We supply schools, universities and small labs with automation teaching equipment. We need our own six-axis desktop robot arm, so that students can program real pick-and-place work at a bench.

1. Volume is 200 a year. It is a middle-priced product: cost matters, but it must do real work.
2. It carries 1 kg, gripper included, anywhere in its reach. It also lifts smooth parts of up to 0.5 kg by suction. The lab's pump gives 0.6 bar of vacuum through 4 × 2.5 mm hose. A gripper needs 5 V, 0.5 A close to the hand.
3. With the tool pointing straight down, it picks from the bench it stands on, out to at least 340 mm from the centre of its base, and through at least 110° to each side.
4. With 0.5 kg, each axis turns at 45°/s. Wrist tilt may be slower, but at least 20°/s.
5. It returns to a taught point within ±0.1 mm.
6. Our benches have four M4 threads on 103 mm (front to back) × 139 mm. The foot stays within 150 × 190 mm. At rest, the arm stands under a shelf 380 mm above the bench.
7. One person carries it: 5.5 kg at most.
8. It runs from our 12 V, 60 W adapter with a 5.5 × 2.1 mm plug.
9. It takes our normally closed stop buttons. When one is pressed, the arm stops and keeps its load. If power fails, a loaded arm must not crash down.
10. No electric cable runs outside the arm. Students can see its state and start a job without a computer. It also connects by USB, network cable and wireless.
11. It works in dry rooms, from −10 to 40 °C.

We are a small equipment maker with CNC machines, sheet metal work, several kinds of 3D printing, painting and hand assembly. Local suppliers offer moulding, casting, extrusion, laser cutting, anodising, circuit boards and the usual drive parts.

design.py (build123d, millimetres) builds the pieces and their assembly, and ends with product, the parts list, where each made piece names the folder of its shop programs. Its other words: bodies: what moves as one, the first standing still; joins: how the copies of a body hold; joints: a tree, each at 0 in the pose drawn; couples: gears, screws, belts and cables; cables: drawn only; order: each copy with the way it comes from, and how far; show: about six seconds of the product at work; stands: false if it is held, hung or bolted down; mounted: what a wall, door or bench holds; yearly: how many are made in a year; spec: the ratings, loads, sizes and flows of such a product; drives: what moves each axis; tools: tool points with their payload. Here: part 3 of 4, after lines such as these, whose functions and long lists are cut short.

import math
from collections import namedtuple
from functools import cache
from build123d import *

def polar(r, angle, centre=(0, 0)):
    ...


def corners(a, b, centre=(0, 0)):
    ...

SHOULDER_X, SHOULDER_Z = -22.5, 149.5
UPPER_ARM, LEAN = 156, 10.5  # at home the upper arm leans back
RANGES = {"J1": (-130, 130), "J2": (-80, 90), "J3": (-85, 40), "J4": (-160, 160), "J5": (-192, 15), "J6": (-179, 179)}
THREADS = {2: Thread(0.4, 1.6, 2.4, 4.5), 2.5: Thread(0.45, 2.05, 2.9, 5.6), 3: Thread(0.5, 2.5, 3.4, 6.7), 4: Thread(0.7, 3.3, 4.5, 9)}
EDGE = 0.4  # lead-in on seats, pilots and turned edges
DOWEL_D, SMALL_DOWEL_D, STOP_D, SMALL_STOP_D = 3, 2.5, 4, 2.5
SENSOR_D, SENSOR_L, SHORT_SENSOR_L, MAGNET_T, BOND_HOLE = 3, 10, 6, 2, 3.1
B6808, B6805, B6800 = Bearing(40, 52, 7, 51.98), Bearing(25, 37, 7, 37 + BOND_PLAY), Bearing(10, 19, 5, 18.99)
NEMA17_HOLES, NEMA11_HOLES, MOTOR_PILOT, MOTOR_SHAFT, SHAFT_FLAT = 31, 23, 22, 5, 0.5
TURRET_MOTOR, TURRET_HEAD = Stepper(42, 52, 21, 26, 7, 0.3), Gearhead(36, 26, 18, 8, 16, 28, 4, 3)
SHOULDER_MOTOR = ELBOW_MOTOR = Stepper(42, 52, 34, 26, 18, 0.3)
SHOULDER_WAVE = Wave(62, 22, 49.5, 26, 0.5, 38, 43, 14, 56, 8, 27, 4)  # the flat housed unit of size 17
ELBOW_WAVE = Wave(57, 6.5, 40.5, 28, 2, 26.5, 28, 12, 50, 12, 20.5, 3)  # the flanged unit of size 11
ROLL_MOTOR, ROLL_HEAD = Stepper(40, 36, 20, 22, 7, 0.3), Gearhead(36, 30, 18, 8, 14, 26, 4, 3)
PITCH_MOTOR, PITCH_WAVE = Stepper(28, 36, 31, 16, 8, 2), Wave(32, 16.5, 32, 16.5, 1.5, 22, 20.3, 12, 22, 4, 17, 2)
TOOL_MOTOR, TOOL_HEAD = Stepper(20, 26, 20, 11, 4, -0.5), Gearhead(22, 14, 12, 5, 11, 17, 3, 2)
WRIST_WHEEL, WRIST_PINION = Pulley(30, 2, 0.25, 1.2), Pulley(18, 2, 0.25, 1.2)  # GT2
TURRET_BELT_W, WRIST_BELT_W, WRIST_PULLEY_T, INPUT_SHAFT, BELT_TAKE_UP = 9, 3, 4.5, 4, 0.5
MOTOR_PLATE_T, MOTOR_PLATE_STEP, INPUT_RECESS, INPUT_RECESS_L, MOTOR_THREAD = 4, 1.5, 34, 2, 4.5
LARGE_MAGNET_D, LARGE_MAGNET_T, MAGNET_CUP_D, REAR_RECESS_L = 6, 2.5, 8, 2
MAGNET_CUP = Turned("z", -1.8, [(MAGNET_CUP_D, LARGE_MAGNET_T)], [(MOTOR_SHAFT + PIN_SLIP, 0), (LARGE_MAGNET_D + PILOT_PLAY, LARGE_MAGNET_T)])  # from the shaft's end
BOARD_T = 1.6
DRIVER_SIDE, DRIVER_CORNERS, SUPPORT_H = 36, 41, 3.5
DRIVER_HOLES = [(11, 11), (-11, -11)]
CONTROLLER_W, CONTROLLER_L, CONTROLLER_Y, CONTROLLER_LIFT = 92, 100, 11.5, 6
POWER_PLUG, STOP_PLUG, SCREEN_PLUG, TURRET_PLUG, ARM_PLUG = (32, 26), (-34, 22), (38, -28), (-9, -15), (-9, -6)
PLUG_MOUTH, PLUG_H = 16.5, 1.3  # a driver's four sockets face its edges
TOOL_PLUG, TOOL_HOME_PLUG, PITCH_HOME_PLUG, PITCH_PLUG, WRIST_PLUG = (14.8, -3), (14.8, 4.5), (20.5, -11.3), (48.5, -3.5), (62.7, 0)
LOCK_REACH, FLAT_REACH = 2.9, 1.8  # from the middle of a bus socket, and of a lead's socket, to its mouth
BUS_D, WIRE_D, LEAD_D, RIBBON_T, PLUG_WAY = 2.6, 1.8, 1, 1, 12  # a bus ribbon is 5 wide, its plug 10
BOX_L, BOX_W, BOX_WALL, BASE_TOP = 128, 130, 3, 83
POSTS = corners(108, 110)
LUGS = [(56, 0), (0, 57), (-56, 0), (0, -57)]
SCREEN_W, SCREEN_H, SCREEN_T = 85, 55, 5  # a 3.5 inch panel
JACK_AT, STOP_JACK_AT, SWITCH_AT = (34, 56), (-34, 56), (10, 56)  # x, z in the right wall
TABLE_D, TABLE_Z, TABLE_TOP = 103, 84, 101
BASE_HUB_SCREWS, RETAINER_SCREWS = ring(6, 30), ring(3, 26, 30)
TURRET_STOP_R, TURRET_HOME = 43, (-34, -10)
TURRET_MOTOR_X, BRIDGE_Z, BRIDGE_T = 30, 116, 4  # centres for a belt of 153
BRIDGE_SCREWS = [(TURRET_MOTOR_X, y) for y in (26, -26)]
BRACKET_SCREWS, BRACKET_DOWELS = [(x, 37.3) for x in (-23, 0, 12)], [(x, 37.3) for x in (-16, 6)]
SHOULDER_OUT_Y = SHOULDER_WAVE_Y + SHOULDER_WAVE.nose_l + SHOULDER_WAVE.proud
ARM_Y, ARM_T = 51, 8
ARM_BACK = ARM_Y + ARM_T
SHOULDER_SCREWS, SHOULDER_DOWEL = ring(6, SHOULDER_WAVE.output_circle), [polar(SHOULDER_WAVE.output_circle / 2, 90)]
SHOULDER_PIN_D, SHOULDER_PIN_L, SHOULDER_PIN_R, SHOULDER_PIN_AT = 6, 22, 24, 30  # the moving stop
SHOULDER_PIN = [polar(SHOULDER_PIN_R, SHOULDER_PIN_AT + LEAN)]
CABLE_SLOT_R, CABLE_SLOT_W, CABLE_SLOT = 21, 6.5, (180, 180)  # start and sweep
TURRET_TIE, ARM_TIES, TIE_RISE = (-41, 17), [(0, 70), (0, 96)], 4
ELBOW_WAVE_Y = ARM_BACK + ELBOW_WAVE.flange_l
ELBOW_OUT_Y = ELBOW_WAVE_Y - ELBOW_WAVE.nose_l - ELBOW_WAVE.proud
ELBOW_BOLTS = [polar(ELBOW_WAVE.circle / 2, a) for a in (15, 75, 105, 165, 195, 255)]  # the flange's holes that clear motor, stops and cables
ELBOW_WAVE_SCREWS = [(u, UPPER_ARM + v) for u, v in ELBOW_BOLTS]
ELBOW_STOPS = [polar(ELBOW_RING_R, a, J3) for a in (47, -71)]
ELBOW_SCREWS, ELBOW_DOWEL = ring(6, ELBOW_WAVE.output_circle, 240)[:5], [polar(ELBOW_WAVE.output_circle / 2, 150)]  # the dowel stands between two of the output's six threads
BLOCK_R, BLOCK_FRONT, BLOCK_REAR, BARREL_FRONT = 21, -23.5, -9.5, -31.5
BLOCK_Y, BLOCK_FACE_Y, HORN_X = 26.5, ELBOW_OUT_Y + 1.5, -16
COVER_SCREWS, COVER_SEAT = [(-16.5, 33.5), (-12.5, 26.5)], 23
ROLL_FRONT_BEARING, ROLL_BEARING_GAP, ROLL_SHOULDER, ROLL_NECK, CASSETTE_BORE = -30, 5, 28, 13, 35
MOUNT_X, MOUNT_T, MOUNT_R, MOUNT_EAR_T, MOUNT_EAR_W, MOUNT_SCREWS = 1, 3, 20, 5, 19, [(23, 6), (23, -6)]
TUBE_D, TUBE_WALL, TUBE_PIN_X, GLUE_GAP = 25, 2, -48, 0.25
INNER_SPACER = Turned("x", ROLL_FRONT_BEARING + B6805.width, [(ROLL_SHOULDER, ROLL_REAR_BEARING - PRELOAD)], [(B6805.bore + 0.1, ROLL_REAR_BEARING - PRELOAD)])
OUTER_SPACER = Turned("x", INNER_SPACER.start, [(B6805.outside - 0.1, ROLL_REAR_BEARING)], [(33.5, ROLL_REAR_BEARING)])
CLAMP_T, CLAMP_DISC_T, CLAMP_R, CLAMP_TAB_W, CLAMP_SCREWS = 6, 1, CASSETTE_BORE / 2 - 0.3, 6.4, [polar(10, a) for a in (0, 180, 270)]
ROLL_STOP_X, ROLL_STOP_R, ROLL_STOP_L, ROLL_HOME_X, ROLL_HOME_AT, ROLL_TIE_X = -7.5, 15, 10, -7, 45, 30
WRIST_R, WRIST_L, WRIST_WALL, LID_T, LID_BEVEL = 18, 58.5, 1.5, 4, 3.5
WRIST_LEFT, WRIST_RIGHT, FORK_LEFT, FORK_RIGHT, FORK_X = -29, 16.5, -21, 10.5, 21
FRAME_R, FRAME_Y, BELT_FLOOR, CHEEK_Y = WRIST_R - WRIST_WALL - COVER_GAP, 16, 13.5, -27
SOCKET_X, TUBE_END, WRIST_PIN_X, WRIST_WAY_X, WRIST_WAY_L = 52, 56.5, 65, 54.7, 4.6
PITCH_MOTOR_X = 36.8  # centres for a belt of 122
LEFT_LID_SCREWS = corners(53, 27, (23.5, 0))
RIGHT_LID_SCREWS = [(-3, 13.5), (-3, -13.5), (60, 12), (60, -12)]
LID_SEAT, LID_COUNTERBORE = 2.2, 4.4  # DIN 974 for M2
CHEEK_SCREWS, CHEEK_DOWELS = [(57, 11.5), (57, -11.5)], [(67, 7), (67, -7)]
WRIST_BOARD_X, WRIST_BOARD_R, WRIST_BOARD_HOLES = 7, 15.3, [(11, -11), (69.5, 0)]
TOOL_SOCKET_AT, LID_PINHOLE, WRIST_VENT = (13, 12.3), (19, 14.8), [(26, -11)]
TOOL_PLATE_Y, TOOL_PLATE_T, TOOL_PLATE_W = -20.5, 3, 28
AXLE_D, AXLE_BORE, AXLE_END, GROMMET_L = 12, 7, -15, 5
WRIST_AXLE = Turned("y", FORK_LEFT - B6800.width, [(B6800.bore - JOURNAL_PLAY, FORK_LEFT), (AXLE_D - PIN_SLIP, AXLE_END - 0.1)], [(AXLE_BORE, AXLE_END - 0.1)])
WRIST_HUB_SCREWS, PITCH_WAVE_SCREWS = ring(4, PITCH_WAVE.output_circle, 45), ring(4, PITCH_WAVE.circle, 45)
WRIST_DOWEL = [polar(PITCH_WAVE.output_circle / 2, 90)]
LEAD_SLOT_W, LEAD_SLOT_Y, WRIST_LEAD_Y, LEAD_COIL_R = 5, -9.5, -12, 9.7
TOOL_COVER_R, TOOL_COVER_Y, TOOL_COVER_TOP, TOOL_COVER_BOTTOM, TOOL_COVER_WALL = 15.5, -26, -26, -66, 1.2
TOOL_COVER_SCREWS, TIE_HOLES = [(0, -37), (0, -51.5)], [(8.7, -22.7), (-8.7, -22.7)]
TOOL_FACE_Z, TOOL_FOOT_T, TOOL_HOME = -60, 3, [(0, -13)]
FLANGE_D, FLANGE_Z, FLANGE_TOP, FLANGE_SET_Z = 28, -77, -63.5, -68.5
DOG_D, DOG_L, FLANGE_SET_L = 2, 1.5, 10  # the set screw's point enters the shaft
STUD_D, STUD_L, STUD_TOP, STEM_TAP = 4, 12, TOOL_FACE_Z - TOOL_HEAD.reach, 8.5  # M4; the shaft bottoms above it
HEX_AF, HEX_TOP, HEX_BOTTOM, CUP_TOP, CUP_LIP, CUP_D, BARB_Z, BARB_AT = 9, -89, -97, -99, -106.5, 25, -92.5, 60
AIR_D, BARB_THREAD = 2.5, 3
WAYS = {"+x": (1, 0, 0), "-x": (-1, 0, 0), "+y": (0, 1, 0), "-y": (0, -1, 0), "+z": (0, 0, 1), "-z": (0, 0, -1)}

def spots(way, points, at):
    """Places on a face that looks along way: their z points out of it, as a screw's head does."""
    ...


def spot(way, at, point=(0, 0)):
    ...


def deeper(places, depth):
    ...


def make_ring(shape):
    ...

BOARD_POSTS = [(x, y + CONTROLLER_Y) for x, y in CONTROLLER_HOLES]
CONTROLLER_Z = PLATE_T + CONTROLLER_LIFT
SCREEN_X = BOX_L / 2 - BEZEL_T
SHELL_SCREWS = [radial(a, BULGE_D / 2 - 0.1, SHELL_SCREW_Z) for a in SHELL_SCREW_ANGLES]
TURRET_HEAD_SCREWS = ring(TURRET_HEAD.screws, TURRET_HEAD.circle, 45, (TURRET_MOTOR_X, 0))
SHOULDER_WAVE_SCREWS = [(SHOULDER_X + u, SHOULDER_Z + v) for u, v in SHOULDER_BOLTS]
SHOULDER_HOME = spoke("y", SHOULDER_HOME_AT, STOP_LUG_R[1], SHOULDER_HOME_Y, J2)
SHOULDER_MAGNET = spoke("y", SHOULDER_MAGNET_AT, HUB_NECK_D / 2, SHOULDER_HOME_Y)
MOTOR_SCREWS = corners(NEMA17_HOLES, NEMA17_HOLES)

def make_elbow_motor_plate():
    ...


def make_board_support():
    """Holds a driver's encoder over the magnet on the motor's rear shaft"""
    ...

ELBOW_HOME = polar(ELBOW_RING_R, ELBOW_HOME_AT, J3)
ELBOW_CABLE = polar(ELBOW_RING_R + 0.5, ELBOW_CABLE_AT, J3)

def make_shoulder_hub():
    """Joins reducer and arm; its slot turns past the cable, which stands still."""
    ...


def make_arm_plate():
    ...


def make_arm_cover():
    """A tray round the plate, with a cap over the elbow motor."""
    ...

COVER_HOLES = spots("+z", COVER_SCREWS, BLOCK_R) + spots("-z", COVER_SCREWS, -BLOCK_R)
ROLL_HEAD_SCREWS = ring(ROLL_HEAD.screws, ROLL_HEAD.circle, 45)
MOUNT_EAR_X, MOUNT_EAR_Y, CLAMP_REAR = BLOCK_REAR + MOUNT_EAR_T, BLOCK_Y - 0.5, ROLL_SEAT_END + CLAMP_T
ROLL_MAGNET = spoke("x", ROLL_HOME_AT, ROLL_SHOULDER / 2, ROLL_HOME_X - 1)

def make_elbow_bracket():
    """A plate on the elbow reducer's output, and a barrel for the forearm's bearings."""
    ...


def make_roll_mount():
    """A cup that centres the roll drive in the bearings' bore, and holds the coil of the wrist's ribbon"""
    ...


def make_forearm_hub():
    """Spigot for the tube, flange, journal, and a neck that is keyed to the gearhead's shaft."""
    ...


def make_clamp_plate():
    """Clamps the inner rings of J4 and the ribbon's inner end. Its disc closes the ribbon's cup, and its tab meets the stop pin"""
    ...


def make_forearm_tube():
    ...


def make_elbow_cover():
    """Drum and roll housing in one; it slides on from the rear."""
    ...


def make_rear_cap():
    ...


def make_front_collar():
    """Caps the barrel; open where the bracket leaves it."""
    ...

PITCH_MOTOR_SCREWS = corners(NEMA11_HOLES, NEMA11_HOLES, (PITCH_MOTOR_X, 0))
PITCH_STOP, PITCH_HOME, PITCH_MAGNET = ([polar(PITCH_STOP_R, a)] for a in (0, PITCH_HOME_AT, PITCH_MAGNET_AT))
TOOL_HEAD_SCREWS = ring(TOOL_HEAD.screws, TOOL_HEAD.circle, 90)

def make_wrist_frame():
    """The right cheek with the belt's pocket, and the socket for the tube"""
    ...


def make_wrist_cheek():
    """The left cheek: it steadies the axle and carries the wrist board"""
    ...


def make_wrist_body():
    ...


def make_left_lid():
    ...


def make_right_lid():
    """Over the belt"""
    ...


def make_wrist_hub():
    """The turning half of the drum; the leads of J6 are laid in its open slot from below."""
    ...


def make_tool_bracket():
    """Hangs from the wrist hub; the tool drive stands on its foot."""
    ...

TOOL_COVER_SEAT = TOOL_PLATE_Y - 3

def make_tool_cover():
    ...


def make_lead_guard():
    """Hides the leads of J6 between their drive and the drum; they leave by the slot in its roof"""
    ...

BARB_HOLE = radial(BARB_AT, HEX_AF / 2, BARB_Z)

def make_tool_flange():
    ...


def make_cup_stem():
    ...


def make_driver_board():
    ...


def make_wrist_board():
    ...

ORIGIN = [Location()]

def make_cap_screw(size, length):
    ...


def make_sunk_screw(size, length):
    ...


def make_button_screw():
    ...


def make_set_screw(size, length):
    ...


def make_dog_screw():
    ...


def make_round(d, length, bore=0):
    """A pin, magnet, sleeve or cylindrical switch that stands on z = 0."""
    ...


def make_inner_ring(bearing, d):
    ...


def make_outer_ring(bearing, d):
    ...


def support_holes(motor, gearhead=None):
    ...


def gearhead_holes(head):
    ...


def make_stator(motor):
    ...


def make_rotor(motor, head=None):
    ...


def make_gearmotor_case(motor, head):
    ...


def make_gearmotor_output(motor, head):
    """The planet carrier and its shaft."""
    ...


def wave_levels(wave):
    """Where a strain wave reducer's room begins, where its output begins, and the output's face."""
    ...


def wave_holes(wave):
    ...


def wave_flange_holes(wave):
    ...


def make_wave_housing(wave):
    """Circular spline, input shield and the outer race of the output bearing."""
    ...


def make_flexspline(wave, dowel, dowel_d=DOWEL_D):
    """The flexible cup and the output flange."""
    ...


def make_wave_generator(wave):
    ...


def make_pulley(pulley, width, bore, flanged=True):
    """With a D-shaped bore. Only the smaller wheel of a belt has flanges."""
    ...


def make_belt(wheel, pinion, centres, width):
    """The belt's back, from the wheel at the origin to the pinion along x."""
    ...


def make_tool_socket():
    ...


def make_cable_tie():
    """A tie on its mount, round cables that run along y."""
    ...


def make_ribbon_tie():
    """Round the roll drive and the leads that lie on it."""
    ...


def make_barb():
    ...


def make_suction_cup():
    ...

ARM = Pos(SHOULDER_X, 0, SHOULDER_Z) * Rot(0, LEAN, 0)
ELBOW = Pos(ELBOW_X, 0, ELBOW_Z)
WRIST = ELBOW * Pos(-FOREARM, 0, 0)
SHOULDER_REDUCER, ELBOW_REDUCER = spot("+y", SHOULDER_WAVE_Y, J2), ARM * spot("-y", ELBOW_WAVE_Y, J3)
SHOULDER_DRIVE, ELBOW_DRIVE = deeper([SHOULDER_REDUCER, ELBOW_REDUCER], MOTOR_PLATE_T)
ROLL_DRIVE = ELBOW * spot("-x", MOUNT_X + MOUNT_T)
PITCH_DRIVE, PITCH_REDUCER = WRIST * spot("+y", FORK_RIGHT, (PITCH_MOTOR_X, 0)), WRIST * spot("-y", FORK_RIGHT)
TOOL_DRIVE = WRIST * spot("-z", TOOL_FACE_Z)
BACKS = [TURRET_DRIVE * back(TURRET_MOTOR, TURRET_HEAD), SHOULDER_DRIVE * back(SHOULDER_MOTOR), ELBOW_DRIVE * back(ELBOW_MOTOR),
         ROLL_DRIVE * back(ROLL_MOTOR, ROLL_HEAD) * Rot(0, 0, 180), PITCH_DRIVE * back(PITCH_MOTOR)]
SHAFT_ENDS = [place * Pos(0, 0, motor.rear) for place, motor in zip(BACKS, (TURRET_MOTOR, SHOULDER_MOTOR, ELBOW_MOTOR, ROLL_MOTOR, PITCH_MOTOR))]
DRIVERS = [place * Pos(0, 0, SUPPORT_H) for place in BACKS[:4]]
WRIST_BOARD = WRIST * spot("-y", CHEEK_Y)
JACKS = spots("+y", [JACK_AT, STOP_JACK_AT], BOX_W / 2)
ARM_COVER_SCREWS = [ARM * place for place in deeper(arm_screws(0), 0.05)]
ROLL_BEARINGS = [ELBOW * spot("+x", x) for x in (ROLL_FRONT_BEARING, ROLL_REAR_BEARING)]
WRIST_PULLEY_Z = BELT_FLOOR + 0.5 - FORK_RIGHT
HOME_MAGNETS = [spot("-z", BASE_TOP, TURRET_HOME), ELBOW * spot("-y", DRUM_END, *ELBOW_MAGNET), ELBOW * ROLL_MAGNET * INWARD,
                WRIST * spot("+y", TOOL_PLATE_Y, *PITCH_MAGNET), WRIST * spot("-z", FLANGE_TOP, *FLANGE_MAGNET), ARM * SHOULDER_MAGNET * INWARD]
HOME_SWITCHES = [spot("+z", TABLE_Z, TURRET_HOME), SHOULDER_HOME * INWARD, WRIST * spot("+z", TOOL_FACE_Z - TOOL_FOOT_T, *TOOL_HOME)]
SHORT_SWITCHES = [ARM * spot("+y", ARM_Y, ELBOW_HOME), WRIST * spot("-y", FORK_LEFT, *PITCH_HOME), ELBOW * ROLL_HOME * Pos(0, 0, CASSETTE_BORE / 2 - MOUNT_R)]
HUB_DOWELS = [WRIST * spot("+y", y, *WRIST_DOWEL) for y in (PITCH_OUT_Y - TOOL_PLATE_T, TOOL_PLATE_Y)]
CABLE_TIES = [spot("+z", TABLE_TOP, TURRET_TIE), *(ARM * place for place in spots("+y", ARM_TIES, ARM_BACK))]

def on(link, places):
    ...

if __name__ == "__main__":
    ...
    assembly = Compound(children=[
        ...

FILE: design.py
        *[p * make_sunk_screw(2, 6) for p in SHELL_SCREWS],  # Shell screw

        ARM * make_shoulder_hub(),  # Shoulder hub-1
        ARM * spot("+y", SHOULDER_OUT_Y - 3, *SHOULDER_DOWEL) * make_round(DOWEL_D, 12),  # Shoulder dowel-1
        ARM * spot("-y", ARM_BACK - EDGE, *SHOULDER_PIN) * make_round(SHOULDER_PIN_D, SHOULDER_PIN_L),  # Shoulder pin-1
        ARM * make_arm_plate(),  # Arm plate-1
        *[p * make_cap_screw(4, 35) for p in on(ARM, spots("+y", SHOULDER_SCREWS, ARM_BACK))],  # Shoulder screw
        *[p * make_round(STOP_D, 12) for p in on(ARM, spots("-y", ELBOW_STOPS, ARM_BACK))],  # J3 stop pin
        ELBOW_REDUCER * make_wave_housing(ELBOW_WAVE),  # J3 reducer housing-1
        ELBOW * spot("-y", ELBOW_WAVE_Y) * make_flexspline(ELBOW_WAVE, *ELBOW_DOWEL),  # J3 flexspline-1
        ELBOW_REDUCER * make_wave_generator(ELBOW_WAVE),  # J3 wave generator-1
        ELBOW_DRIVE * make_elbow_motor_plate(),  # Elbow motor plate-1
        *[p * make_cap_screw(3, 16) for p in on(ELBOW_DRIVE, spots("-z", ELBOW_BOLTS, 0))],  # J3 reducer screw
        ELBOW_DRIVE * make_stator(ELBOW_MOTOR),  # J3 stator-1
        ELBOW_DRIVE * make_rotor(ELBOW_MOTOR),  # J3 rotor-1
        *[ELBOW_REDUCER * Pos(*p) * make_sunk_screw(3, 8) for p in MOTOR_SCREWS],  # J3 motor screw
        ARM * make_arm_cover(),  # Arm cover-1
        *[p * make_sunk_screw(2, 6) for p in ARM_COVER_SCREWS],  # Arm cover screw

        ELBOW * make_elbow_bracket(),  # Elbow bracket-1
        ELBOW * spot("+y", ELBOW_OUT_Y - 6, *ELBOW_DOWEL) * make_round(DOWEL_D, 10),  # Elbow dowel-1
        *[p * make_cap_screw(3, 12) for p in on(ELBOW, spots("-y", ELBOW_SCREWS, BLOCK_Y + 4.5))],  # Elbow screw
        ELBOW * spot("+y", ROLL_STOP_R, (ROLL_STOP_X, 0)) * make_round(SMALL_STOP_D, ROLL_STOP_L),  # J4 stop pin-1
        *[p * make_inner_ring(B6805, 28.8) for p in ROLL_BEARINGS],  # J4 bearing inner ring
        *[p * make_outer_ring(B6805, 28.8) for p in ROLL_BEARINGS],  # J4 bearing outer ring
        ELBOW * make_ring(INNER_SPACER),  # Inner spacer-1
        ELBOW * make_ring(OUTER_SPACER),  # Outer spacer-1
        ELBOW * make_roll_mount(),  # Roll mount-1
        *[p * make_cap_screw(3, 12) for p in on(ELBOW, spots("+x", MOUNT_SCREWS, MOUNT_EAR_X))],  # Mount screw
        ROLL_DRIVE * make_gearmotor_case(ROLL_MOTOR, ROLL_HEAD),  # J4 gearmotor case-1
        ROLL_DRIVE * make_rotor(ROLL_MOTOR, ROLL_HEAD),  # J4 rotor-1
        ROLL_DRIVE * make_gearmotor_output(ROLL_MOTOR, ROLL_HEAD),  # J4 gearmotor output-1
        *[p * make_sunk_screw(3, 8) for p in on(ELBOW, spots("-x", ROLL_HEAD_SCREWS, MOUNT_X))],  # J4 gearhead screw
        ELBOW * spot("+x", ROLL_TIE_X) * make_ribbon_tie(),  # Ribbon tie-1
        ELBOW * make_elbow_cover(),  # Elbow cover-1

        *[p * make_cap_screw(2, 6) for p in on(ELBOW, deeper(COVER_HOLES, BLOCK_R - COVER_SEAT))],  # Elbow cover screw
        ELBOW * make_rear_cap(),  # Rear cap-1
        ELBOW * make_front_collar(),  # Front collar-1

        ELBOW * make_forearm_hub(),  # Forearm hub-1
        ELBOW * make_clamp_plate(),  # Clamp plate-1
        *[p * make_sunk_screw(2, 10) for p in on(ELBOW, spots("+x", CLAMP_SCREWS, CLAMP_REAR))],  # Clamp screw
        ELBOW * make_forearm_tube(),  # Forearm tube-1
        ELBOW * spot("-y", TUBE_D / 2 - 0.1, (TUBE_PIN_X, 0)) * make_round(DOWEL_D, 4),  # Tube pin-1
        WRIST * spot("-y", FRAME_Y, (WRIST_PIN_X, 0)) * make_round(DOWEL_D, 6),  # Wrist pin-1
        WRIST * make_wrist_frame(),  # Wrist frame-1
        WRIST * make_wrist_body(),  # Wrist body-1
        PITCH_DRIVE * make_stator(PITCH_MOTOR),  # J5 stator-1
        PITCH_DRIVE * make_rotor(PITCH_MOTOR),  # J5 rotor-1
        *[p * make_button_screw() for p in on(WRIST, spots("+y", PITCH_MOTOR_SCREWS, BELT_FLOOR))],  # J5 motor screw
        PITCH_REDUCER * make_wave_housing(PITCH_WAVE),  # J5 reducer housing-1
        PITCH_REDUCER * make_flexspline(PITCH_WAVE, *WRIST_DOWEL, SMALL_DOWEL_D),  # J5 flexspline-1
        PITCH_REDUCER * make_wave_generator(PITCH_WAVE),  # J5 wave generator-1
        *[p * make_sunk_screw(2, 6) for p in on(WRIST, spots("+y", PITCH_WAVE_SCREWS, BELT_FLOOR))],  # J5 reducer screw
        PITCH_DRIVE * Pos(0, 0, WRIST_PULLEY_Z) * make_pulley(WRIST_PINION, WRIST_PULLEY_T, MOTOR_SHAFT),  # J5 motor pulley-1
        PITCH_DRIVE * Pos(-PITCH_MOTOR_X, 0, WRIST_PULLEY_Z) * make_pulley(WRIST_WHEEL, WRIST_PULLEY_T, INPUT_SHAFT, flanged=False),  # J5 reducer pulley-1
        PITCH_DRIVE * Pos(-PITCH_MOTOR_X, 0, WRIST_PULLEY_Z + 0.75) * make_belt(WRIST_WHEEL, WRIST_PINION, PITCH_MOTOR_X, WRIST_BELT_W),  # J5 belt-1
        WRIST * make_wrist_cheek(),  # Wrist cheek-1
        *[p * make_round(DOWEL_D, 10) for p in on(WRIST, spots("-y", CHEEK_DOWELS, FORK_LEFT + 6))],  # Cheek dowel
        *[p * make_sunk_screw(3, 10) for p in on(WRIST, spots("-y", CHEEK_SCREWS, CHEEK_Y + 1))],  # Cheek screw
        WRIST * spot("+y", CHEEK_Y, *PITCH_STOP) * make_round(SMALL_STOP_D, 8),  # J5 stop pin-1
        WRIST * spot("-y", FORK_LEFT) * make_inner_ring(B6800, 12.9),  # J5 bearing inner ring-1
        WRIST * spot("-y", FORK_LEFT) * make_outer_ring(B6800, 12.9),  # J5 bearing outer ring-1
        WRIST_BOARD * make_wrist_board(),  # Wrist board-1
        WRIST_BOARD * Pos(*TOOL_SOCKET_AT, BOARD_T) * make_tool_socket(),  # Tool socket-1
        *[WRIST_BOARD * Pos(*p, BOARD_T) * make_cap_screw(2, 6) for p in WRIST_BOARD_HOLES],  # Wrist board screw
        WRIST * make_left_lid(),  # Left lid-1
        *[p * make_cap_screw(2, 8) for p in on(WRIST, spots("-y", LEFT_LID_SCREWS, WRIST_LEFT - LID_T + LID_SEAT))],  # Left lid screw
        WRIST * make_right_lid(),  # Right lid-1
        *[p * make_cap_screw(2, 6) for p in on(WRIST, spots("+y", RIGHT_LID_SCREWS, WRIST_RIGHT + LID_T - LID_SEAT))],  # Right lid screw

        WRIST * make_wrist_hub(),  # Wrist hub-1
        *[p * make_round(SMALL_DOWEL_D, 6) for p in HUB_DOWELS],  # Hub dowel
        WRIST * make_ring(WRIST_AXLE),  # Wrist axle-1
        WRIST * spot("+y", WRIST_AXLE.start) * make_round(AXLE_BORE + 0.2, GROMMET_L, 2 * LEAD_D + 0.2),  # Cable grommet-1
        WRIST * make_tool_bracket(),  # Tool bracket-1
        *[p * make_sunk_screw(2, 16) for p in on(WRIST, spots("-y", WRIST_HUB_SCREWS, TOOL_PLATE_Y))],  # Wrist hub screw
        TOOL_DRIVE * make_gearmotor_case(TOOL_MOTOR, TOOL_HEAD),  # J6 gearmotor case-1
        TOOL_DRIVE * make_rotor(TOOL_MOTOR, TOOL_HEAD),  # J6 rotor-1
        TOOL_DRIVE * Rot(0, 0, -90) * make_gearmotor_output(TOOL_MOTOR, TOOL_HEAD),  # J6 gearmotor output-1
        *[p * make_sunk_screw(2, 6) for p in on(WRIST, spots("-z", TOOL_HEAD_SCREWS, TOOL_FACE_Z - TOOL_FOOT_T))],  # J6 gearhead screw
        WRIST * make_lead_guard(),  # Lead guard-1
        WRIST * make_tool_cover(),  # Tool cover-1
        *[p * make_cap_screw(2, 6) for p in on(WRIST, spots("-y", TOOL_COVER_SCREWS, TOOL_COVER_SEAT))],  # Tool cover screw
        WRIST * make_tool_flange(),  # Tool flange-1
        WRIST * spot("-y", SHAFT_FLAT - TOOL_HEAD.shaft / 2 + DOG_L - FLANGE_SET_L, (0, FLANGE_SET_Z)) * make_dog_screw(),  # Flange set screw-1
        WRIST * spot("-z", STUD_TOP - 0.2 - STUD_L) * make_set_screw(STUD_D, STUD_L),  # Stem stud-1
        WRIST * make_cup_stem(),  # Cup stem-1
        WRIST * BARB_HOLE * make_barb(),  # Hose barb-1
        WRIST * Pos(0, 0, CUP_LIP) * make_suction_cup(),  # Suction cup-1

        *[p * make_ring(MAGNET_CUP) for p in SHAFT_ENDS],  # Magnet cup
        *[p * make_round(LARGE_MAGNET_D, LARGE_MAGNET_T) for p in SHAFT_ENDS],  # Encoder magnet
        *[p * make_board_support() for p in BACKS[:4]],  # Board support
        *[p * make_driver_board() for p in DRIVERS],  # Driver board
        *[p * Pos(*hole, BOARD_T) * make_cap_screw(2, 8) for p in DRIVERS for hole in DRIVER_HOLES],  # Driver screw
        *[p * make_round(SENSOR_D, MAGNET_T) for p in HOME_MAGNETS],  # Home magnet
        *[p * make_round(SENSOR_D, SENSOR_L) for p in HOME_SWITCHES],  # Home switch
        *[p * make_round(SENSOR_D, SHORT_SENSOR_L) for p in SHORT_SWITCHES],  # Short home switch
        *[p * make_cable_tie() for p in CABLE_TIES],  # Cable tie
    ])


# ================================================================ the product
BLUE, WHITE, ALUMINIUM, NYLON = "#1670dc paint", "white paint", "aluminium 6061-T6", "PA12"
MACHINED = ["Foot plate", "Post", "Top plate", "Base hub", "Base spacer", "Retainer", "Turntable", "Motor bridge", "Shoulder bracket", "Shoulder hub", "Arm plate",
            "Elbow bracket", "Inner spacer", "Outer spacer", "Roll mount", "Forearm hub", "Clamp plate", "Wrist frame", "Wrist cheek", "Wrist hub", "Wrist axle",
            "Tool bracket", "Tool flange", "Cup stem", "Shoulder motor plate", "Elbow motor plate", "Magnet cup"]
PRINTED = {"Base wall": WHITE, "Screen bezel": "black paint", "Turret shell": WHITE, "Side panel": WHITE, "Front inset": BLUE, "Arm cover": BLUE, "Elbow cover": BLUE,
           "Rear cap": BLUE, "Front collar": BLUE, "Wrist body": BLUE, "Left lid": BLUE, "Right lid": BLUE, "Tool cover": WHITE, "Lead guard": WHITE, "Board support": "white plastic"}
BOARDS = ["Controller board", "Driver board", "Wrist board"]
# Screws and the stud get medium thread lock, the barb gets sealant; the encoder magnets are of grade SH (150 C) and poled across their diameter
STANDARD = {"Foot screw": "ISO10642 M4x12", "Controller screw": "ISO4762 M3x12", "Lug insert": "INSERT M3x4", "Power jack": "JACK 5.5x2.1",
            "Jack nut": "ISO4035 M8x1", "Power switch": "SWITCH rocker", "Post screw": "ISO4762 M4x12", "Lug screw": "ISO4762 M3x8",
            "Base hub screw": "ISO4762 M4x12", "Retainer screw": "ISO4762 M3x16", "Bridge screw": "ISO4762 M4x12", "J1 gearhead screw": "ISO10642 M3x8",
            "Bracket screw": "ISO4762 M4x12", "J2 reducer screw": "ISO4762 M3x30", "Hub dowel": "ISO2338 2.5x6",
            "J2 motor screw": "ISO10642 M3x8", "Shell screw": "ISO10642 M2x6", "Shoulder dowel": "ISO2338 3x12",
            "Shoulder screw": "ISO4762 M4x35", "J3 reducer screw": "ISO4762 M3x16", "J3 motor screw": "ISO10642 M3x8",
            "Arm cover screw": "ISO10642 M2x6", "Elbow dowel": "ISO2338 3x10", "Elbow screw": "ISO4762 M3x12",
            "J4 bearing inner ring": "BEARING 6805", "J4 bearing outer ring": "BEARING 6805", "Mount screw": "ISO4762 M3x12", "J4 gearhead screw": "ISO10642 M3x8",
            "Elbow cover screw": "ISO4762 M2x6", "Clamp screw": "ISO10642 M2x10", "Tube pin": "ISO2338 3x4", "Wrist pin": "ISO2338 3x6",
            "J5 motor screw": "ISO7380 M2.5x6", "J5 reducer screw": "ISO10642 M2x6", "Cheek dowel": "ISO2338 3x10", "Cheek screw": "ISO10642 M3x10",
            "J5 bearing inner ring": "BEARING 6800", "J5 bearing outer ring": "BEARING 6800", "Wrist board screw": "ISO4762 M2x6",
            "Left lid screw": "ISO4762 M2x8", "Right lid screw": "ISO4762 M2x6", "Wrist hub screw": "ISO10642 M2x16", "J6 gearhead screw": "ISO10642 M2x6",
            "Tool cover screw": "ISO4762 M2x6", "Encoder magnet": "MAGNET 6x2.5", "Driver screw": "ISO4762 M2x8",
            "Home magnet": "MAGNET 3x2", "Stem stud": "ISO4026 M4x12"}
HARD_PINS = {"J1 stop pin": (STOP_D, 10), "Shoulder pin": (SHOULDER_PIN_D, SHOULDER_PIN_L), "J3 stop pin": (STOP_D, 12), "J4 stop pin": (SMALL_STOP_D, ROLL_STOP_L),
             "J5 stop pin": (SMALL_STOP_D, 8), "Bracket dowel": (DOWEL_D, 12)}
COUNTS = {"Post": POSTS, "Foot screw": POSTS, "Post screw": POSTS, "Board spacer": BOARD_POSTS, "Controller screw": BOARD_POSTS, "Lug insert": LUGS, "Lug screw": LUGS,
          "Jack nut": JACKS, "Base hub screw": BASE_HUB_SCREWS, "Retainer screw": RETAINER_SCREWS, "Bridge screw": BRIDGE_SCREWS, "J1 gearhead screw": TURRET_HEAD_SCREWS,
          "Bracket dowel": BRACKET_DOWELS, "Bracket screw": BRACKET_SCREWS, "Hub dowel": HUB_DOWELS, "J2 reducer screw": SHOULDER_WAVE_SCREWS,
          "J2 motor screw": MOTOR_SCREWS, "Shell screw": SHELL_SCREWS, "Shoulder screw": SHOULDER_SCREWS, "J3 stop pin": ELBOW_STOPS, "J3 reducer screw": ELBOW_WAVE_SCREWS,
          "J3 motor screw": MOTOR_SCREWS, "Arm cover screw": ARM_COVER_SCREWS, "Elbow screw": ELBOW_SCREWS, "Mount screw": MOUNT_SCREWS, "J4 gearhead screw": ROLL_HEAD_SCREWS,
          "Elbow cover screw": COVER_HOLES, "Clamp screw": CLAMP_SCREWS, "J5 motor screw": PITCH_MOTOR_SCREWS, "J5 reducer screw": PITCH_WAVE_SCREWS,
          "Cheek dowel": CHEEK_DOWELS, "Cheek screw": CHEEK_SCREWS, "Wrist board screw": WRIST_BOARD_HOLES, "Left lid screw": LEFT_LID_SCREWS,
          "Right lid screw": RIGHT_LID_SCREWS, "Wrist hub screw": WRIST_HUB_SCREWS, "J6 gearhead screw": TOOL_HEAD_SCREWS, "Tool cover screw": TOOL_COVER_SCREWS}


def copies(*names):
    """Every copy of each piece; a name that ends in a number is that copy alone."""
    return [copy for name in names for copy in ([name] if name[-1].isdigit() else [f"{name}-{k + 1}" for k in range(len(COUNTS.get(name, ORIGIN)))])]


def xyz(place, *point):
    return [round(v, 3) for v in (place * Pos(*point)).position]


def along(place, way=(0, 0, 1)):
    return [round(v, 4) for v in (place * Pos(*way)).position - place.position]


def threads(places, size, depth, male=False):
    return [{"male": male, "d": size, "pitch": THREADS[size].pitch, "from": xyz(p, 0, 0, 0), "to": xyz(p, 0, 0, -depth)} for p in places]


def made(name, material, finish):
    return {"folder": name.lower().replace(" ", "_"), "material": material, "finish": finish}


def unit(name, grams, finish="steel", material="steel", tapped=()):
    return {"bought": name, "finish": finish, "material": material, "grams": grams, "threads": list(tapped)}


def gearmotor(axis, name, motor, head, grams):
    rear = [] if motor is TOOL_MOTOR else threads(support_holes(motor, head), 2, 4)
    return {f"{axis} gearmotor case": unit(name, grams[0], "blackened steel", tapped=threads(gearhead_holes(head), head.size, 2 * head.size + 0.5) + rear),
            f"{axis} rotor": unit(name, grams[1]), f"{axis} gearmotor output": unit(name, grams[2])}


def stepper(axis, name, tapped, grams):
    return {f"{axis} stator": unit(name, grams[0], "blackened steel", tapped=tapped), f"{axis} rotor": unit(name, grams[1])}


def reducer(axis, name, wave, grams):
    floor, shelf, face = wave_levels(wave)
    motor_side = threads(wave_flange_holes(wave), 2, floor) if wave is PITCH_WAVE else []
    return {f"{axis} reducer housing": unit(name, grams[0], "aluminium", tapped=motor_side),
            f"{axis} flexspline": unit(name, grams[1], tapped=threads(wave_holes(wave), wave.size, face - shelf)), f"{axis} wave generator": unit(name, grams[2])}


def driver(k):
    return [f"Board support-{k}", f"Driver board-{k}", f"Driver screw-{2 * k - 1}", f"Driver screw-{2 * k}"]


def hinge(name, stays, moves, place, axis):
    joint = {"name": name, "type": "hinge", "on": stays, "moves": moves, "at": xyz(place, 0, 0, 0), "axis": WAYS[axis]}
    return {**joint, "range": RANGES[name]} if name in RANGES else joint


def geared(follows, drive, ratio, first, second):
    return {"follows": follows, "drive": drive, "ratio": ratio, "between": copies(first, second), "unit": True}


def drive(joint, stator, rated, peak, speed=45):
    return {"joint": joint, "by": copies(stator, f"{joint} rotor"), "rated": rated, "peak": peak, "speed": speed}


def joined(how, host, *names):
    return [[copy, *copies(host), how] for copy in copies(*names)]


def put(way, *names, travel=45):
    return {"put": names if names[0][0] == "@" else copies(*names), "from": WAYS[way] if isinstance(way, str) else way, "travel": travel}


def one_by_one(way, *names, travel=45):
    return [put(way, name, travel=travel) for name in names]


def each_along(name, places):
    return [put(along(place), copy, travel=12) for copy, place in zip(copies(name), places)]


def group(name, first, steps, way, travel):
    """Built aside on its first piece, then put in."""
    return [{"group": name, "steps": [{"put": copies(first)}, *steps]}, put(way, "@" + name, travel=travel)]


def fit_driver(k, way):
    support, board, *screws = driver(k)
    return [*one_by_one(way, f"Magnet cup-{k}", f"Encoder magnet-{k}", support, board), put(way, *screws)]


def bearing(axis, k):
    return f"{axis} bearing inner ring-{k}", f"{axis} bearing outer ring-{k}"


def gearmotor_parts(axis):
    return f"{axis} gearmotor case", f"{axis} rotor", f"{axis} gearmotor output"


def reducer_parts(axis):
    return f"{axis} reducer housing", f"{axis} flexspline", f"{axis} wave generator"


def cable(d, *runs, finish="black rubber", bend=6):
    """runs: (body, link, points). The cable lies straight between the points and bends round each, on at most bend diameters."""
    bodies, points = zip(*[(body, (link * Pos(*p)).position) for body, link, run in runs for p in run])
    legs = [b - a for a, b in zip(points, points[1:])]
    ways = [leg.normalized() for leg in legs]
    wants = [0, *(math.tan(math.radians(a.get_angle(b)) / 2) for a, b in zip(ways, ways[1:])), 0]
    radii = [min(bend * d, leg.length / (a + b + 1e-6)) for leg, a, b in zip(legs, wants, wants[1:])]
    through = [(bodies[0], points[0], ways[0])]
    for k in range(1, len(legs)):
        reach = wants[k] * min(radii[k - 1], radii[k])
        through += [(bodies[k], points[k] - ways[k - 1] * reach, ways[k - 1]), (bodies[k], points[k] + ways[k] * reach, ways[k])]
    through.append((bodies[-1], points[-1], ways[-1]))
    apart = [here for here, after in zip(through, through[1:]) if (after[1] - here[1]).length > 0.3] + through[-1:]
    return {"d": d, "finish": finish, "through": [[body, [round(v, 2) for v in at], [round(v, 3) for v in way]] for body, at, way in apart]}


def wound(*steps):
    """Points round a pitch axis from (radius, angle, y)."""
    return [(polar(r, angle)[0], y, polar(r, angle)[1]) for r, angle, y in steps]


def coiled(*steps):
    """Points round the forearm's axis from (radius, angle, x)."""
    return [(x, *polar(r, angle)) for r, angle, x in steps]


def spiral(start, end, first, last, at):
    """(radius, angle, at) every 30 degrees or so from start to end, widening from the radius first to last."""
    count = round(abs(end - start) / 30)
    return [(first + (last - first) * k / count, start + (end - start) * k / count, at) for k in range(count + 1)]


def looped(at, du, dv, top):
    """Out of an upright socket of the controller, and round a service loop that lets the base be opened."""
    x, y = at[0], at[1] + CONTROLLER_Y
    return [(x, y, CONTROLLER_Z + BOARD_T), (x, y, LOOP_Z), (x + du, y + dv, LOOP_Z), (x + du, y + dv, top)]


def motor_lead(body, board, edge):
    return cable(LEAD_D, (body, board, [(0, -PLUG_MOUTH, PLUG_Z), (0, -edge, PLUG_Z), (0, -edge, -SUPPORT_H)]), finish="red rubber")


def tool_lead(start, k, end, finish):
    """From the hand through the axle's grommet, which grips it, and round a coil under the lid that winds up as J5 turns."""
    y, offset = CHEEK_Y - BOARD_T - 0.6 - 1.2 * k, (k - 0.5) * LEAD_D
    turns = [(6.8, -200, y), (9.5, -155, y), *spiral(-100, 290, 7.3, LEAD_COIL_R - 0.6, y)]
    return cable(LEAD_D, ("hand", WRIST, [*start, (0, WRIST_LEAD_Y - 1.2 * (0.5 - k), offset), (0, y, offset), *wound(*turns[:2])]), ("forearm", WRIST, [*wound(*turns[2:]), *end(y)]),
                 finish=finish, bend=9)


def mouth(at, reach, y):
    """Where a lead enters a socket of the wrist board."""
    return (at[0] + reach, y, at[1])


# A bus has two cores of 0.25 mm2 and three of 0.08: round as far as driver 3, and a flat ribbon beyond, which is folded where it turns in its plane
# A motor's four wires or a switch's three are one round lead here; a bead of silicone holds each to its board before the plug
WORLD, PLUG_Z, LOOP_Z = Location(), BOARD_T + PLUG_H, 39
(CABLE_U, CABLE_V), (TIE_X, TIE_Y), TIE_Z = ELBOW_CABLE, TURRET_TIE, TABLE_TOP + TIE_RISE
SWITCH, SLOT_Z, TOWER_PLUG_Z = spot("+y", BOX_W / 2, SWITCH_AT), SHOULDER_Z - CABLE_SLOT_R + 0.2, xyz(DRIVERS[0], 0, 0, PLUG_Z)[2]
ON_NECK, ON_DRIVE, ROLL_PLUG_R, WRIST_PLUG_Y = (ROLL_NECK + RIBBON_T) / 2, ROLL_HEAD.d / 2 + 0.6, PLUG_MOUTH + 3.6, CHEEK_Y - PLUG_Z
RIBBON_COIL = spiral(150, 870, ON_NECK + 0.8, CASSETTE_BORE / 2 - 0.7, MOUNT_X - 2.9)  # two turns: 1.5 on the cup's wall, 2.7 on the neck, and J4 asks 0.9 between them
CABLES = [
    # supply, stop button and screen
    cable(WIRE_D, ("base", JACKS[0], [(-1.5, 0, -13), (-1.5, 0, -26)]), ("base", SWITCH, [(3.5, 0, -26), (3.5, 0, -17)]), finish="red rubber"),
    cable(WIRE_D, ("base", Pos(-2, 0), looped(POWER_PLUG, 0, -24, SWITCH_AT[1])), ("base", SWITCH, [(-3.5, 0, -34), (-3.5, 0, -17)]), finish="red rubber"),
    cable(WIRE_D, ("base", Pos(2, 0), looped(POWER_PLUG, 1.5, -24, JACK_AT[1])), ("base", JACKS[0], [(1.5, 0, -13)])),
    *[cable(LEAD_D, ("base", Pos(x, 0), looped(STOP_PLUG, 0, -22, STOP_JACK_AT[1])), ("base", JACKS[1], [(x, 0, -13)])) for x in (-1.25, 1.25)],
    cable(BUS_D, ("base", WORLD, [*looped(SCREEN_PLUG, -26, 0, 58), (SCREEN_X - SCREEN_T, SCREEN_PLUG[1] + CONTROLLER_Y, 58)])),
    # turret bus
    cable(BUS_D, ("base", WORLD, [*looped(TURRET_PLUG, -31, 0, 60), (0, -2.5, 60), (0, -2.5, 72)]),
          ("turret", WORLD, [(3, -3, 121), (5, -24, 123), (7, -38.4, 134), (7, -38.4, SHOULDER_Z)]), ("turret", DRIVERS[1], [(PLUG_MOUTH, 0, PLUG_Z)])),
    cable(BUS_D, ("turret", DRIVERS[1], [(0, PLUG_MOUTH, PLUG_Z), (0, 26, PLUG_Z)]), ("turret", WORLD, [(-18, -7, 175), (3, 0, TOWER_PLUG_Z)]), ("turret", DRIVERS[0], [(0, PLUG_MOUTH, PLUG_Z)])),
    # arm bus: up the hollow hub, through the shoulder's slot, and in a slack bow under the cover
    cable(BUS_D, ("base", WORLD, [*looped(ARM_PLUG, -31, 0, 60), (0, 2.5, 60), (0, 2.5, 72)]),
          ("turret", WORLD, [(-2, -1.5, 121), (-26, -4, 120), *[(TIE_X, TIE_Y + y, TIE_Z) for y in (-15, 0, 10)], (-42, 36.2, 113.2), (-25.4, 36.2, 113.2),
                             (-25.4, 36.2, SLOT_Z), (-25.4, 54, SLOT_Z), (-25.4, 70, SLOT_Z)]),
          ("upper arm", ARM, [(-18, 70, 18), (0, ARM_BACK + TIE_RISE, 56), (0, ARM_BACK + TIE_RISE, 104), (0, 71.3, 118), *[(0, 71.3, UPPER_ARM - r) for r in (31.2, 23)]]),
          ("upper arm", DRIVERS[2], [(0, 24.5, PLUG_Z), (0, PLUG_MOUTH, PLUG_Z)])),
    # through the plate, in a slack bow through the drum, and under the tie on the roll drive
    cable(RIBBON_T, ("upper arm", DRIVERS[2], [(PLUG_MOUTH, 0, PLUG_Z), (24.5, 0, PLUG_Z)]),
          ("upper arm", ARM, [(24.5, 72, UPPER_ARM), (21, 72, CABLE_V - 22), (CABLE_U, 56.5, CABLE_V - 21), (CABLE_U, 56.5, CABLE_V), (CABLE_U, 42.5, CABLE_V)]),
          ("elbow", ELBOW, [*wound((25.5, -15, 36), (24.3, -12, 26)), *coiled((21.5, -35, 11), (19.6, -55, 17), *[(ON_DRIVE, -66, ROLL_TIE_X + x) for x in (-4, 4)], (19.6, -90, 50))]),
          ("elbow", DRIVERS[3], [(0, ROLL_PLUG_R, PLUG_Z), (0, PLUG_MOUTH, PLUG_Z)]), finish="grey plastic"),
    # from under that tie, coiled like a clock spring in the roll mount, nipped on the neck, and down the tube with length to spare for plugging
    cable(RIBBON_T, ("elbow", DRIVERS[3], [(PLUG_MOUTH, 0, PLUG_Z), (ROLL_PLUG_R, 0, PLUG_Z)]),
          ("elbow", ELBOW, coiled((ON_DRIVE, 180, 45), (ON_DRIVE, 180, MOUNT_X + MOUNT_T), (ON_DRIVE - 0.6, 180, RIBBON_COIL[0][2]), *RIBBON_COIL[:1:-1])),
          ("forearm", ELBOW, [*coiled(*RIBBON_COIL[1::-1], (ON_NECK + 0.5, 123, RIBBON_COIL[0][2]), (ON_NECK + 0.05, 90, RIBBON_COIL[0][2]), (ON_NECK + 0.3, 90, -16)), (-28, 0, 3), (-70, 0, 0),
                              (-90, 8, 0), (-115, -8, 0), (-135, 4, 0)]),
          ("forearm", WRIST, [(WRIST_WAY_X + 0.3, 0, 0), (WRIST_WAY_X + 0.3, WRIST_PLUG_Y, 0), mouth(WRIST_PLUG, -LOCK_REACH, WRIST_PLUG_Y)]), finish="grey plastic", bend=17),
    # motors
    motor_lead("turret", DRIVERS[0], 20), motor_lead("turret", DRIVERS[1], 20), motor_lead("upper arm", DRIVERS[2], 20),
    cable(LEAD_D, ("elbow", DRIVERS[3], [(0, -PLUG_MOUTH, PLUG_Z), (0, -20.5, PLUG_Z), (0, -20.5, -5), (0, -18, -10)]), finish="red rubber"),
    cable(LEAD_D, ("forearm", WRIST, [(PITCH_MOTOR_X + PITCH_MOTOR.side / 2, -17, PITCH_PLUG[1]), *[(WRIST_WAY_X - 0.7, y, PITCH_PLUG[1]) for y in (-17, WRIST_PLUG_Y)],
                                      mouth(PITCH_PLUG, FLAT_REACH, WRIST_PLUG_Y)]), finish="red rubber"),
    tool_lead([(0, -7, TOOL_COVER_TOP), (0, -7, -22.5), (0, WRIST_LEAD_Y - 0.6, -17)], 0, lambda y: [(10.5, y, TOOL_PLUG[1]), mouth(TOOL_PLUG, -FLAT_REACH, y)], "red rubber"),
    # home switches
    cable(LEAD_D, ("turret", WORLD, [(*TURRET_HOME, TABLE_Z + SENSOR_L), (*TURRET_HOME, 110), (-15, -27, 112), (2, -28, 126), (4, -20.5, TOWER_PLUG_Z), (TURRET_MOTOR_X, -20.5, TOWER_PLUG_Z)]),
          ("turret", DRIVERS[0], [(-PLUG_MOUTH, 0, PLUG_Z)])),
    cable(LEAD_D, ("turret", SHOULDER_HOME, [(0, 0, 0), (0, 0, 5)]), ("turret", WORLD, [(-47, 33, 119), (-47, -38.4, 124), (-47, -38.4, SHOULDER_Z)]),
          ("turret", DRIVERS[1], [(-PLUG_MOUTH, 0, PLUG_Z)])),
    cable(LEAD_D, ("upper arm", ARM, [(ELBOW_HOME[0], ARM_Y + SHORT_SENSOR_L - 0.5, ELBOW_HOME[1] - 1.5), (ELBOW_HOME[0], 56.5, 122), (-21.5, 74, 122), (-23, 74, UPPER_ARM)]),
          ("upper arm", DRIVERS[2], [(-23, 0, PLUG_Z), (-PLUG_MOUTH, 0, PLUG_Z)])),
    cable(LEAD_D, ("elbow", SHORT_SWITCHES[2], [(0, 0, SHORT_SENSOR_L), (0, 0, SHORT_SENSOR_L + 4)]),
          ("elbow", ELBOW, coiled((24, 30, 6), (19.5, 5, 16), *[(ON_DRIVE, 0, ROLL_TIE_X + x) for x in (-4, 4)])), ("elbow", DRIVERS[3], [(-20.5, 0, PLUG_Z), (-PLUG_MOUTH, 0, PLUG_Z)])),
    cable(LEAD_D, ("forearm", WRIST, [*[(PITCH_HOME[0][0], y, PITCH_HOME[0][1]) for y in (CHEEK_Y, -30.1)], (9, -30.1, -14), (13.2, -29.4, -14), (16, -29.4, PITCH_HOME_PLUG[1]),
                                      mouth(PITCH_HOME_PLUG, -FLAT_REACH, -29.4)])),
    tool_lead([(*TOOL_HOME[0], TOOL_FACE_Z - TOOL_FOOT_T + SENSOR_L), (1.3, WRIST_LEAD_Y + 0.6, -22)], 1,
              lambda y: [*wound((LEAD_COIL_R - 0.5, 320, y), (LEAD_COIL_R - 0.5, 350, y)), (9.5, y, TOOL_HOME_PLUG[1]), mouth(TOOL_HOME_PLUG, -FLAT_REACH, y + 0.6)], "black rubber"),
]


ENCODER_READY = ", double shaft, rear cap tapped 2 x M2 for an encoder"
LIFT_MOTOR = f"NEMA 17 stepper 1.7 A a phase, 1.2 ohm, 1.8 mH, 0.28 N m{ENCODER_READY}"

PIECES = {
    **{name: made(name, ALUMINIUM, "aluminium") for name in MACHINED},
    **{name: made(name, NYLON, finish) for name, finish in PRINTED.items()},
    **{name: made(name, "FR4", "green plastic") for name in BOARDS},
    "Forearm tube": made("Forearm tube", ALUMINIUM, WHITE),
    **{name: {"bought": size} for name, size in STANDARD.items()},
    **{name: unit(f"hardened dowel pin ISO 8734 {d:g} x {length}", round(0.0062 * d * d * length, 1), material="hardened steel") for name, (d, length) in HARD_PINS.items()},
    **gearmotor("J1", f"NEMA 17 stepper 1 A a phase, 3.5 ohm, 0.16 N m{ENCODER_READY}, with planetary gearbox 10:1", TURRET_MOTOR, TURRET_HEAD, (200, 40, 60)),
    **stepper("J2", LIFT_MOTOR, threads(spots("+z", MOTOR_SCREWS, 0), 3, MOTOR_THREAD) + threads(support_holes(SHOULDER_MOTOR), 2, 4), (160, 60)),
    **reducer("J2", "strain wave reducer size 17, 80:1, flat unit with crossed roller bearing", SHOULDER_WAVE, (300, 105, 55)),
    **stepper("J3", LIFT_MOTOR, threads(spots("+z", MOTOR_SCREWS, 0), 3, MOTOR_THREAD) + threads(support_holes(ELBOW_MOTOR), 2, 4), (160, 60)),
    **reducer("J3", "strain wave reducer size 11, 100:1, flanged unit with four-point bearing", ELBOW_WAVE, (120, 45, 25)),
    **gearmotor("J4", f"NEMA 14 round stepper 1 A a phase, 1.7 ohm, 0.12 N m{ENCODER_READY}, with planetary gearbox 27:1 and keyed shaft", ROLL_MOTOR, ROLL_HEAD, (160, 25, 70)),
    **stepper("J5", "NEMA 11 stepper 0.67 A a phase, 5.6 ohm, 0.06 N m, double shaft", threads(spots("+z", corners(NEMA11_HOLES, NEMA11_HOLES), 0), 2.5, MOTOR_THREAD), (85, 25)),
    **reducer("J5", "strain wave reducer size 8, 50:1, with crossed roller bearing", PITCH_WAVE, (62, 18, 10)),
    **gearmotor("J6", "NEMA 8 stepper 0.5 A a phase, 5 ohm, 0.012 N m, with planetary gearbox 27:1 on ball bearings, shaft cross-drilled", TOOL_MOTOR, TOOL_HEAD, (52, 8, 10)),
    "J1 bearing inner ring": unit("ball bearing 6808-2RS, 40 x 52 x 7", 12),
    "J1 bearing outer ring": unit("ball bearing 6808-2RS, 40 x 52 x 7", 21),
    "Fixed pulley": unit("timing pulley GT3 3 mm, 40 teeth, bore 18, three holes", 23, "aluminium", "aluminium"),
    "J1 pulley": unit("timing pulley GT3 3 mm, 20 teeth, D-bore 8", 6, "aluminium", "aluminium"),
    "Cable sleeve": unit("nylon sleeve 12 x 14 x 30", 1.4, "white plastic", "PA6"),
    "J1 belt": unit("timing belt GT3 3 mm, 153 x 9", 4, "black rubber", "rubber"),
    "J5 motor pulley": unit("timing pulley GT2, 18 teeth, D-bore 5", 1, "aluminium", "aluminium"),
    "J5 reducer pulley": unit("timing pulley GT2, 30 teeth, D-bore 4", 3, "aluminium", "aluminium"),
    "J5 belt": unit("timing belt GT2, 122 x 3", 1, "black rubber", "rubber"),
    "Home switch": unit("Hall home switch 3 x 10, 3.3 V, with lead and plug", 0.4),
    "Short home switch": unit("Hall home switch 3 x 6, 3.3 V, with lead and plug", 0.25),
    "Stop button jack": unit("M8 panel connector, three poles, screw-locking, IEC 61076-2-104", 6, "nickel", "brass",
                             [{"male": True, "d": 8, "pitch": 1, "from": [0, 0, 0], "to": [0, 0, -8]}]),
    "Flange set screw": unit("dog point set screw ISO 4028 M3 x 10", 0.4, "blackened steel", tapped=threads(ORIGIN, 3, FLANGE_SET_L - DOG_L, True)),
    "Touch screen": unit("3.5 inch serial touch screen 5 V 1 W", 50, "#0b1f5c plastic", "glass"),
    "Network module": unit("RJ45 socket with serial Ethernet bridge 3.3 V 0.5 W", 9),
    "Tool socket": unit("mini-USB B socket, upright", 0.4),
    "Board spacer": unit("spacer 6 x 3.2 x 6", 0.3, "aluminium", "aluminium"),
    "Cable grommet": unit("slit rubber grommet sleeve 7.2 x 2.2 x 5, for a hole of 7", 0.2, "black rubber", "rubber"),
    "Cable tie": unit("cable tie 2.5 on a self-adhesive mount 8 x 8", 0.3, "black plastic", "PA6"),
    "Ribbon tie": unit("cable tie 2.5 x 140", 0.4, "black plastic", "PA6"),
    "Hose barb": unit("hose barb M3 for 4 x 2.5 hose", 0.6, "nickel", "brass", threads(ORIGIN, 3, BARB_THREAD, True)),
    "Suction cup": unit("flat suction cup 25 mm", 1, "white plastic", "silicone"),
}

BODIES = {
    "base": [],
    "turret": copies("Turntable", "J1 bearing outer ring-1", "J1 bearing outer ring-2", "Motor bridge", "Bridge screw", "J1 gearmotor case", "J1 gearhead screw", "J1 belt",
                     "Shoulder bracket", "Bracket dowel", "Bracket screw", "J2 reducer housing", "J2 reducer screw", "J2 stator", "J2 motor screw", "Shoulder motor plate",
                     "Turret shell", "Side panel", "Front inset", "Shell screw", "Home switch-1", "Home switch-2", "Cable tie-1", *driver(1), *driver(2)),
    "upper arm": copies("J2 flexspline", "Shoulder hub", "Shoulder dowel", "Shoulder pin", "Arm plate", "Shoulder screw", "Home magnet-6", "J3 stop pin", "Elbow motor plate",
                        "J3 reducer housing", "J3 reducer screw", "J3 stator", "J3 motor screw", "Arm cover", "Arm cover screw", "Short home switch-1",
                        "Cable tie-2", "Cable tie-3", *driver(3)),
    "elbow": copies("J3 flexspline", "Elbow bracket", "Elbow dowel", "Elbow screw", "J4 stop pin", "J4 bearing outer ring-1", "J4 bearing outer ring-2", "Outer spacer",
                    "Roll mount", "Mount screw", "J4 gearmotor case", "J4 gearhead screw", "Elbow cover", "Elbow cover screw", "Rear cap", "Front collar",
                    "Home magnet-2", "Short home switch-3", "Ribbon tie", *driver(4)),
    "forearm": copies("J4 gearmotor output", "Forearm hub", "J4 bearing inner ring-1", "J4 bearing inner ring-2", "Inner spacer", "Clamp plate", "Clamp screw",
                      "Forearm tube", "Tube pin", "Wrist pin", "Wrist frame", "Wrist body", "J5 stator", "J5 motor screw", "J5 reducer housing",
                      "J5 reducer screw", "J5 belt", "Wrist cheek", "Cheek dowel", "Cheek screw", "J5 stop pin", "J5 bearing outer ring", "Wrist board", "Tool socket",
                      "Wrist board screw", "Left lid", "Left lid screw", "Right lid", "Right lid screw", "Home magnet-3", "Short home switch-2"),
    "hand": copies("J5 flexspline", "Wrist hub", "Wrist axle", "J5 bearing inner ring", "Tool bracket", "Wrist hub screw", "J6 gearmotor case", "J6 gearhead screw", "Tool cover",
                   "Tool cover screw", "Lead guard", "Home magnet-4", "Home switch-3", "Hub dowel", "Cable grommet"),
    "flange": copies("J6 gearmotor output", "Tool flange", "Flange set screw", "Stem stud", "Cup stem", "Hose barb", "Suction cup", "Home magnet-5"),
    "J1 pinion": copies("J1 gearmotor output", "J1 pulley"),
    "J1 rotor": copies("J1 rotor", "Magnet cup-1", "Encoder magnet-1"),
    "J2 rotor": copies("J2 rotor", "J2 wave generator", "Magnet cup-2", "Encoder magnet-2"),
    "J3 rotor": copies("J3 rotor", "J3 wave generator", "Magnet cup-3", "Encoder magnet-3"),
    "J4 rotor": copies("J4 rotor", "Magnet cup-4", "Encoder magnet-4"),
    "J5 input": copies("J5 wave generator", "J5 reducer pulley"),
    "J5 rotor": copies("J5 rotor", "J5 motor pulley", "Magnet cup-5", "Encoder magnet-5"),
    "J6 rotor": copies("J6 rotor"),
}

JOINS = [
    # The inserts are knurled and melted in; the screen and the bezel sit on foam tape
    *joined("press", "Base wall", "Lug insert"), *joined("glue", "Base wall", "Touch screen", "Screen bezel"), *joined("snap", "Base wall", "Power switch"),
    *joined("solder", "Controller board", "Network module"), *joined("solder", "Wrist board", "Tool socket"),
    *joined("press", "Top plate", "J1 stop pin"), *joined("glue", "Top plate", "Home magnet-1"), *joined("press", "Base hub", "Cable sleeve"),
    # A glued ring, axle or cup is set in retaining compound, so that no fitting force passes through a bearing's balls
    *joined("press", "Turntable", "J1 bearing outer ring-1", "Bracket dowel"), *joined("glue", "Turntable", "J1 bearing outer ring-2", "Home switch-1", "Cable tie-1"),
    *joined("glue", "Turret shell", "Front inset"), *joined("glue", "Shoulder bracket", "Home switch-2"),
    *joined("press", "Shoulder hub", "Shoulder dowel", "Shoulder pin"), *joined("glue", "Shoulder hub", "Home magnet-6"),
    *joined("press", "Arm plate", "J3 stop pin"), *joined("glue", "Arm plate", "Short home switch-1", "Cable tie-2", "Cable tie-3"),
    *joined("press", "Elbow bracket", "Elbow dowel"), *joined("glue", "Elbow bracket", "J4 bearing outer ring-1", "J4 bearing outer ring-2", "Home magnet-2", "Front collar"),
    *joined("glue", "Elbow cover", "Rear cap"), *joined("press", "Roll mount", "J4 stop pin"), *joined("glue", "Roll mount", "Short home switch-3"),
    *joined("tie", "J4 gearmotor case", "Ribbon tie"),
    *joined("glue", "Clamp plate", "Home magnet-3"), *joined("glue", "Forearm tube", "Forearm hub", "Wrist frame"), *joined("press", "Forearm hub", "Tube pin"),
    *joined("press", "Wrist frame", "Wrist pin", "Cheek dowel"), *joined("press", "Wrist cheek", "J5 stop pin", "J5 bearing outer ring"),
    *joined("glue", "Wrist cheek", "Short home switch-2"), *joined("press", "Wrist hub", "Hub dowel"), *joined("press", "Wrist axle", "Cable grommet"),
    *joined("glue", "Tool bracket", "Wrist axle", "Home magnet-4", "Home switch-3", "Lead guard"), *joined("glue", "Tool flange", "Home magnet-5"), *joined("snap", "Cup stem", "Suction cup"),
    # Flats carry the torque; a wave generator's hub also has its maker's set screw
    *joined("glue", "J1 gearmotor output", "J1 pulley"), *joined("glue", "J5 rotor", "J5 motor pulley"), *joined("glue", "J5 wave generator", "J5 reducer pulley"),
    *[join for k in range(1, 6) for join in joined("glue", f"Magnet cup-{k}", f"J{k} rotor", f"Encoder magnet-{k}")],
]

# A belt is a closed loop, hung on its pinion, slipped over the flangeless wheel and tensioned in the motor's slots
# Each cable is threaded with its plugs on, and tied before its cover goes on; the wrist's ribbon is coiled before the roll mount closes over it
ORDER = [
    {"put": copies("Foot plate")}, put("+z", "Post"), put("-z", "Foot screw"), put("+z", "Board spacer"),
    *group("controller", "Controller board", [put("+z", "Network module")], "+z", 80), put("+z", "Controller screw"),
    *group("wall", "Base wall", [put("+z", "Lug insert"), *one_by_one("+x", "Touch screen", "Screen bezel"), put("+y", "Power jack", "Stop button jack", "Power switch"),
                                 put("-y", "Jack nut", travel=15)], "+z", 80),
    *group("journal", "Top plate", [put("+z", "J1 stop pin", "Home magnet-1", "Base hub"), put("-z", "Base hub screw")], "+z", 30),
    put("+z", "Post screw", "Lug screw"),
    *group("turntable", "Turntable", [put("-z", *bearing("J1", 1)), put("+z", "Bracket dowel", "Home switch-1", "Cable tie-1")], "+z", 40),
    put("+z", "Base spacer"), put("+z", *bearing("J1", 2)), *one_by_one("+z", "Retainer", "Fixed pulley", "Retainer screw", "Cable sleeve"),
    *group("turret drive", "Motor bridge", [put("+z", *gearmotor_parts("J1")), *one_by_one("-z", "J1 gearhead screw", "J1 pulley"), *fit_driver(1, "+z"),
                                            {"put": copies("J1 belt"), "in_place": "wound"}], "+z", 40),
    put("+z", "Bridge screw", travel=80),
    *group("bracket", "Shoulder bracket", [put(along(SHOULDER_HOME), "Home switch-2", travel=15)], "+z", 45), put("+z", "Bracket screw"), put("-y", *reducer_parts("J2")),
    *group("shoulder motor", "Shoulder motor plate", [put("-y", "J2 stator", "J2 rotor"), put("+y", "J2 motor screw"), *fit_driver(2, "-y")], "-y", 45), put("-y", "J2 reducer screw"),
    put("+y", "Side panel"), *each_along("Shell screw", SHELL_SCREWS)[:2],
    *group("shoulder", "Shoulder hub", [put("+y", "Shoulder dowel", "Shoulder pin"), put(along(ARM * SHOULDER_MAGNET), "Home magnet-6", travel=15)], "+y", 30),
    *group("arm", "Arm plate", [put("+y", "J3 stop pin", "Short home switch-1", "Cable tie-2", "Cable tie-3")], "+y", 30), put("+y", "Shoulder screw"), put("+y", *reducer_parts("J3")),
    *group("elbow motor", "Elbow motor plate", [put("+y", "J3 stator", "J3 rotor"), put("-y", "J3 motor screw"), *fit_driver(3, "+y")], "+y", 45), put("+y", "J3 reducer screw"),
    *group("barrel", "Elbow bracket", [put("+y", "Elbow dowel", "Home magnet-2"), put("+x", *bearing("J4", 1))], "-y", 40), put("-y", "Elbow screw"),
    *group("forearm", "Forearm hub", [put("-x", "Forearm tube"), put("+y", "Tube pin")], "-x", 45), put("+x", "Inner spacer", "Outer spacer"), put("+x", *bearing("J4", 2)),
    *group("clamp", "Clamp plate", [put(along(ROLL_MAGNET), "Home magnet-3", travel=15)], "+x", 45), put("+x", "Clamp screw"),
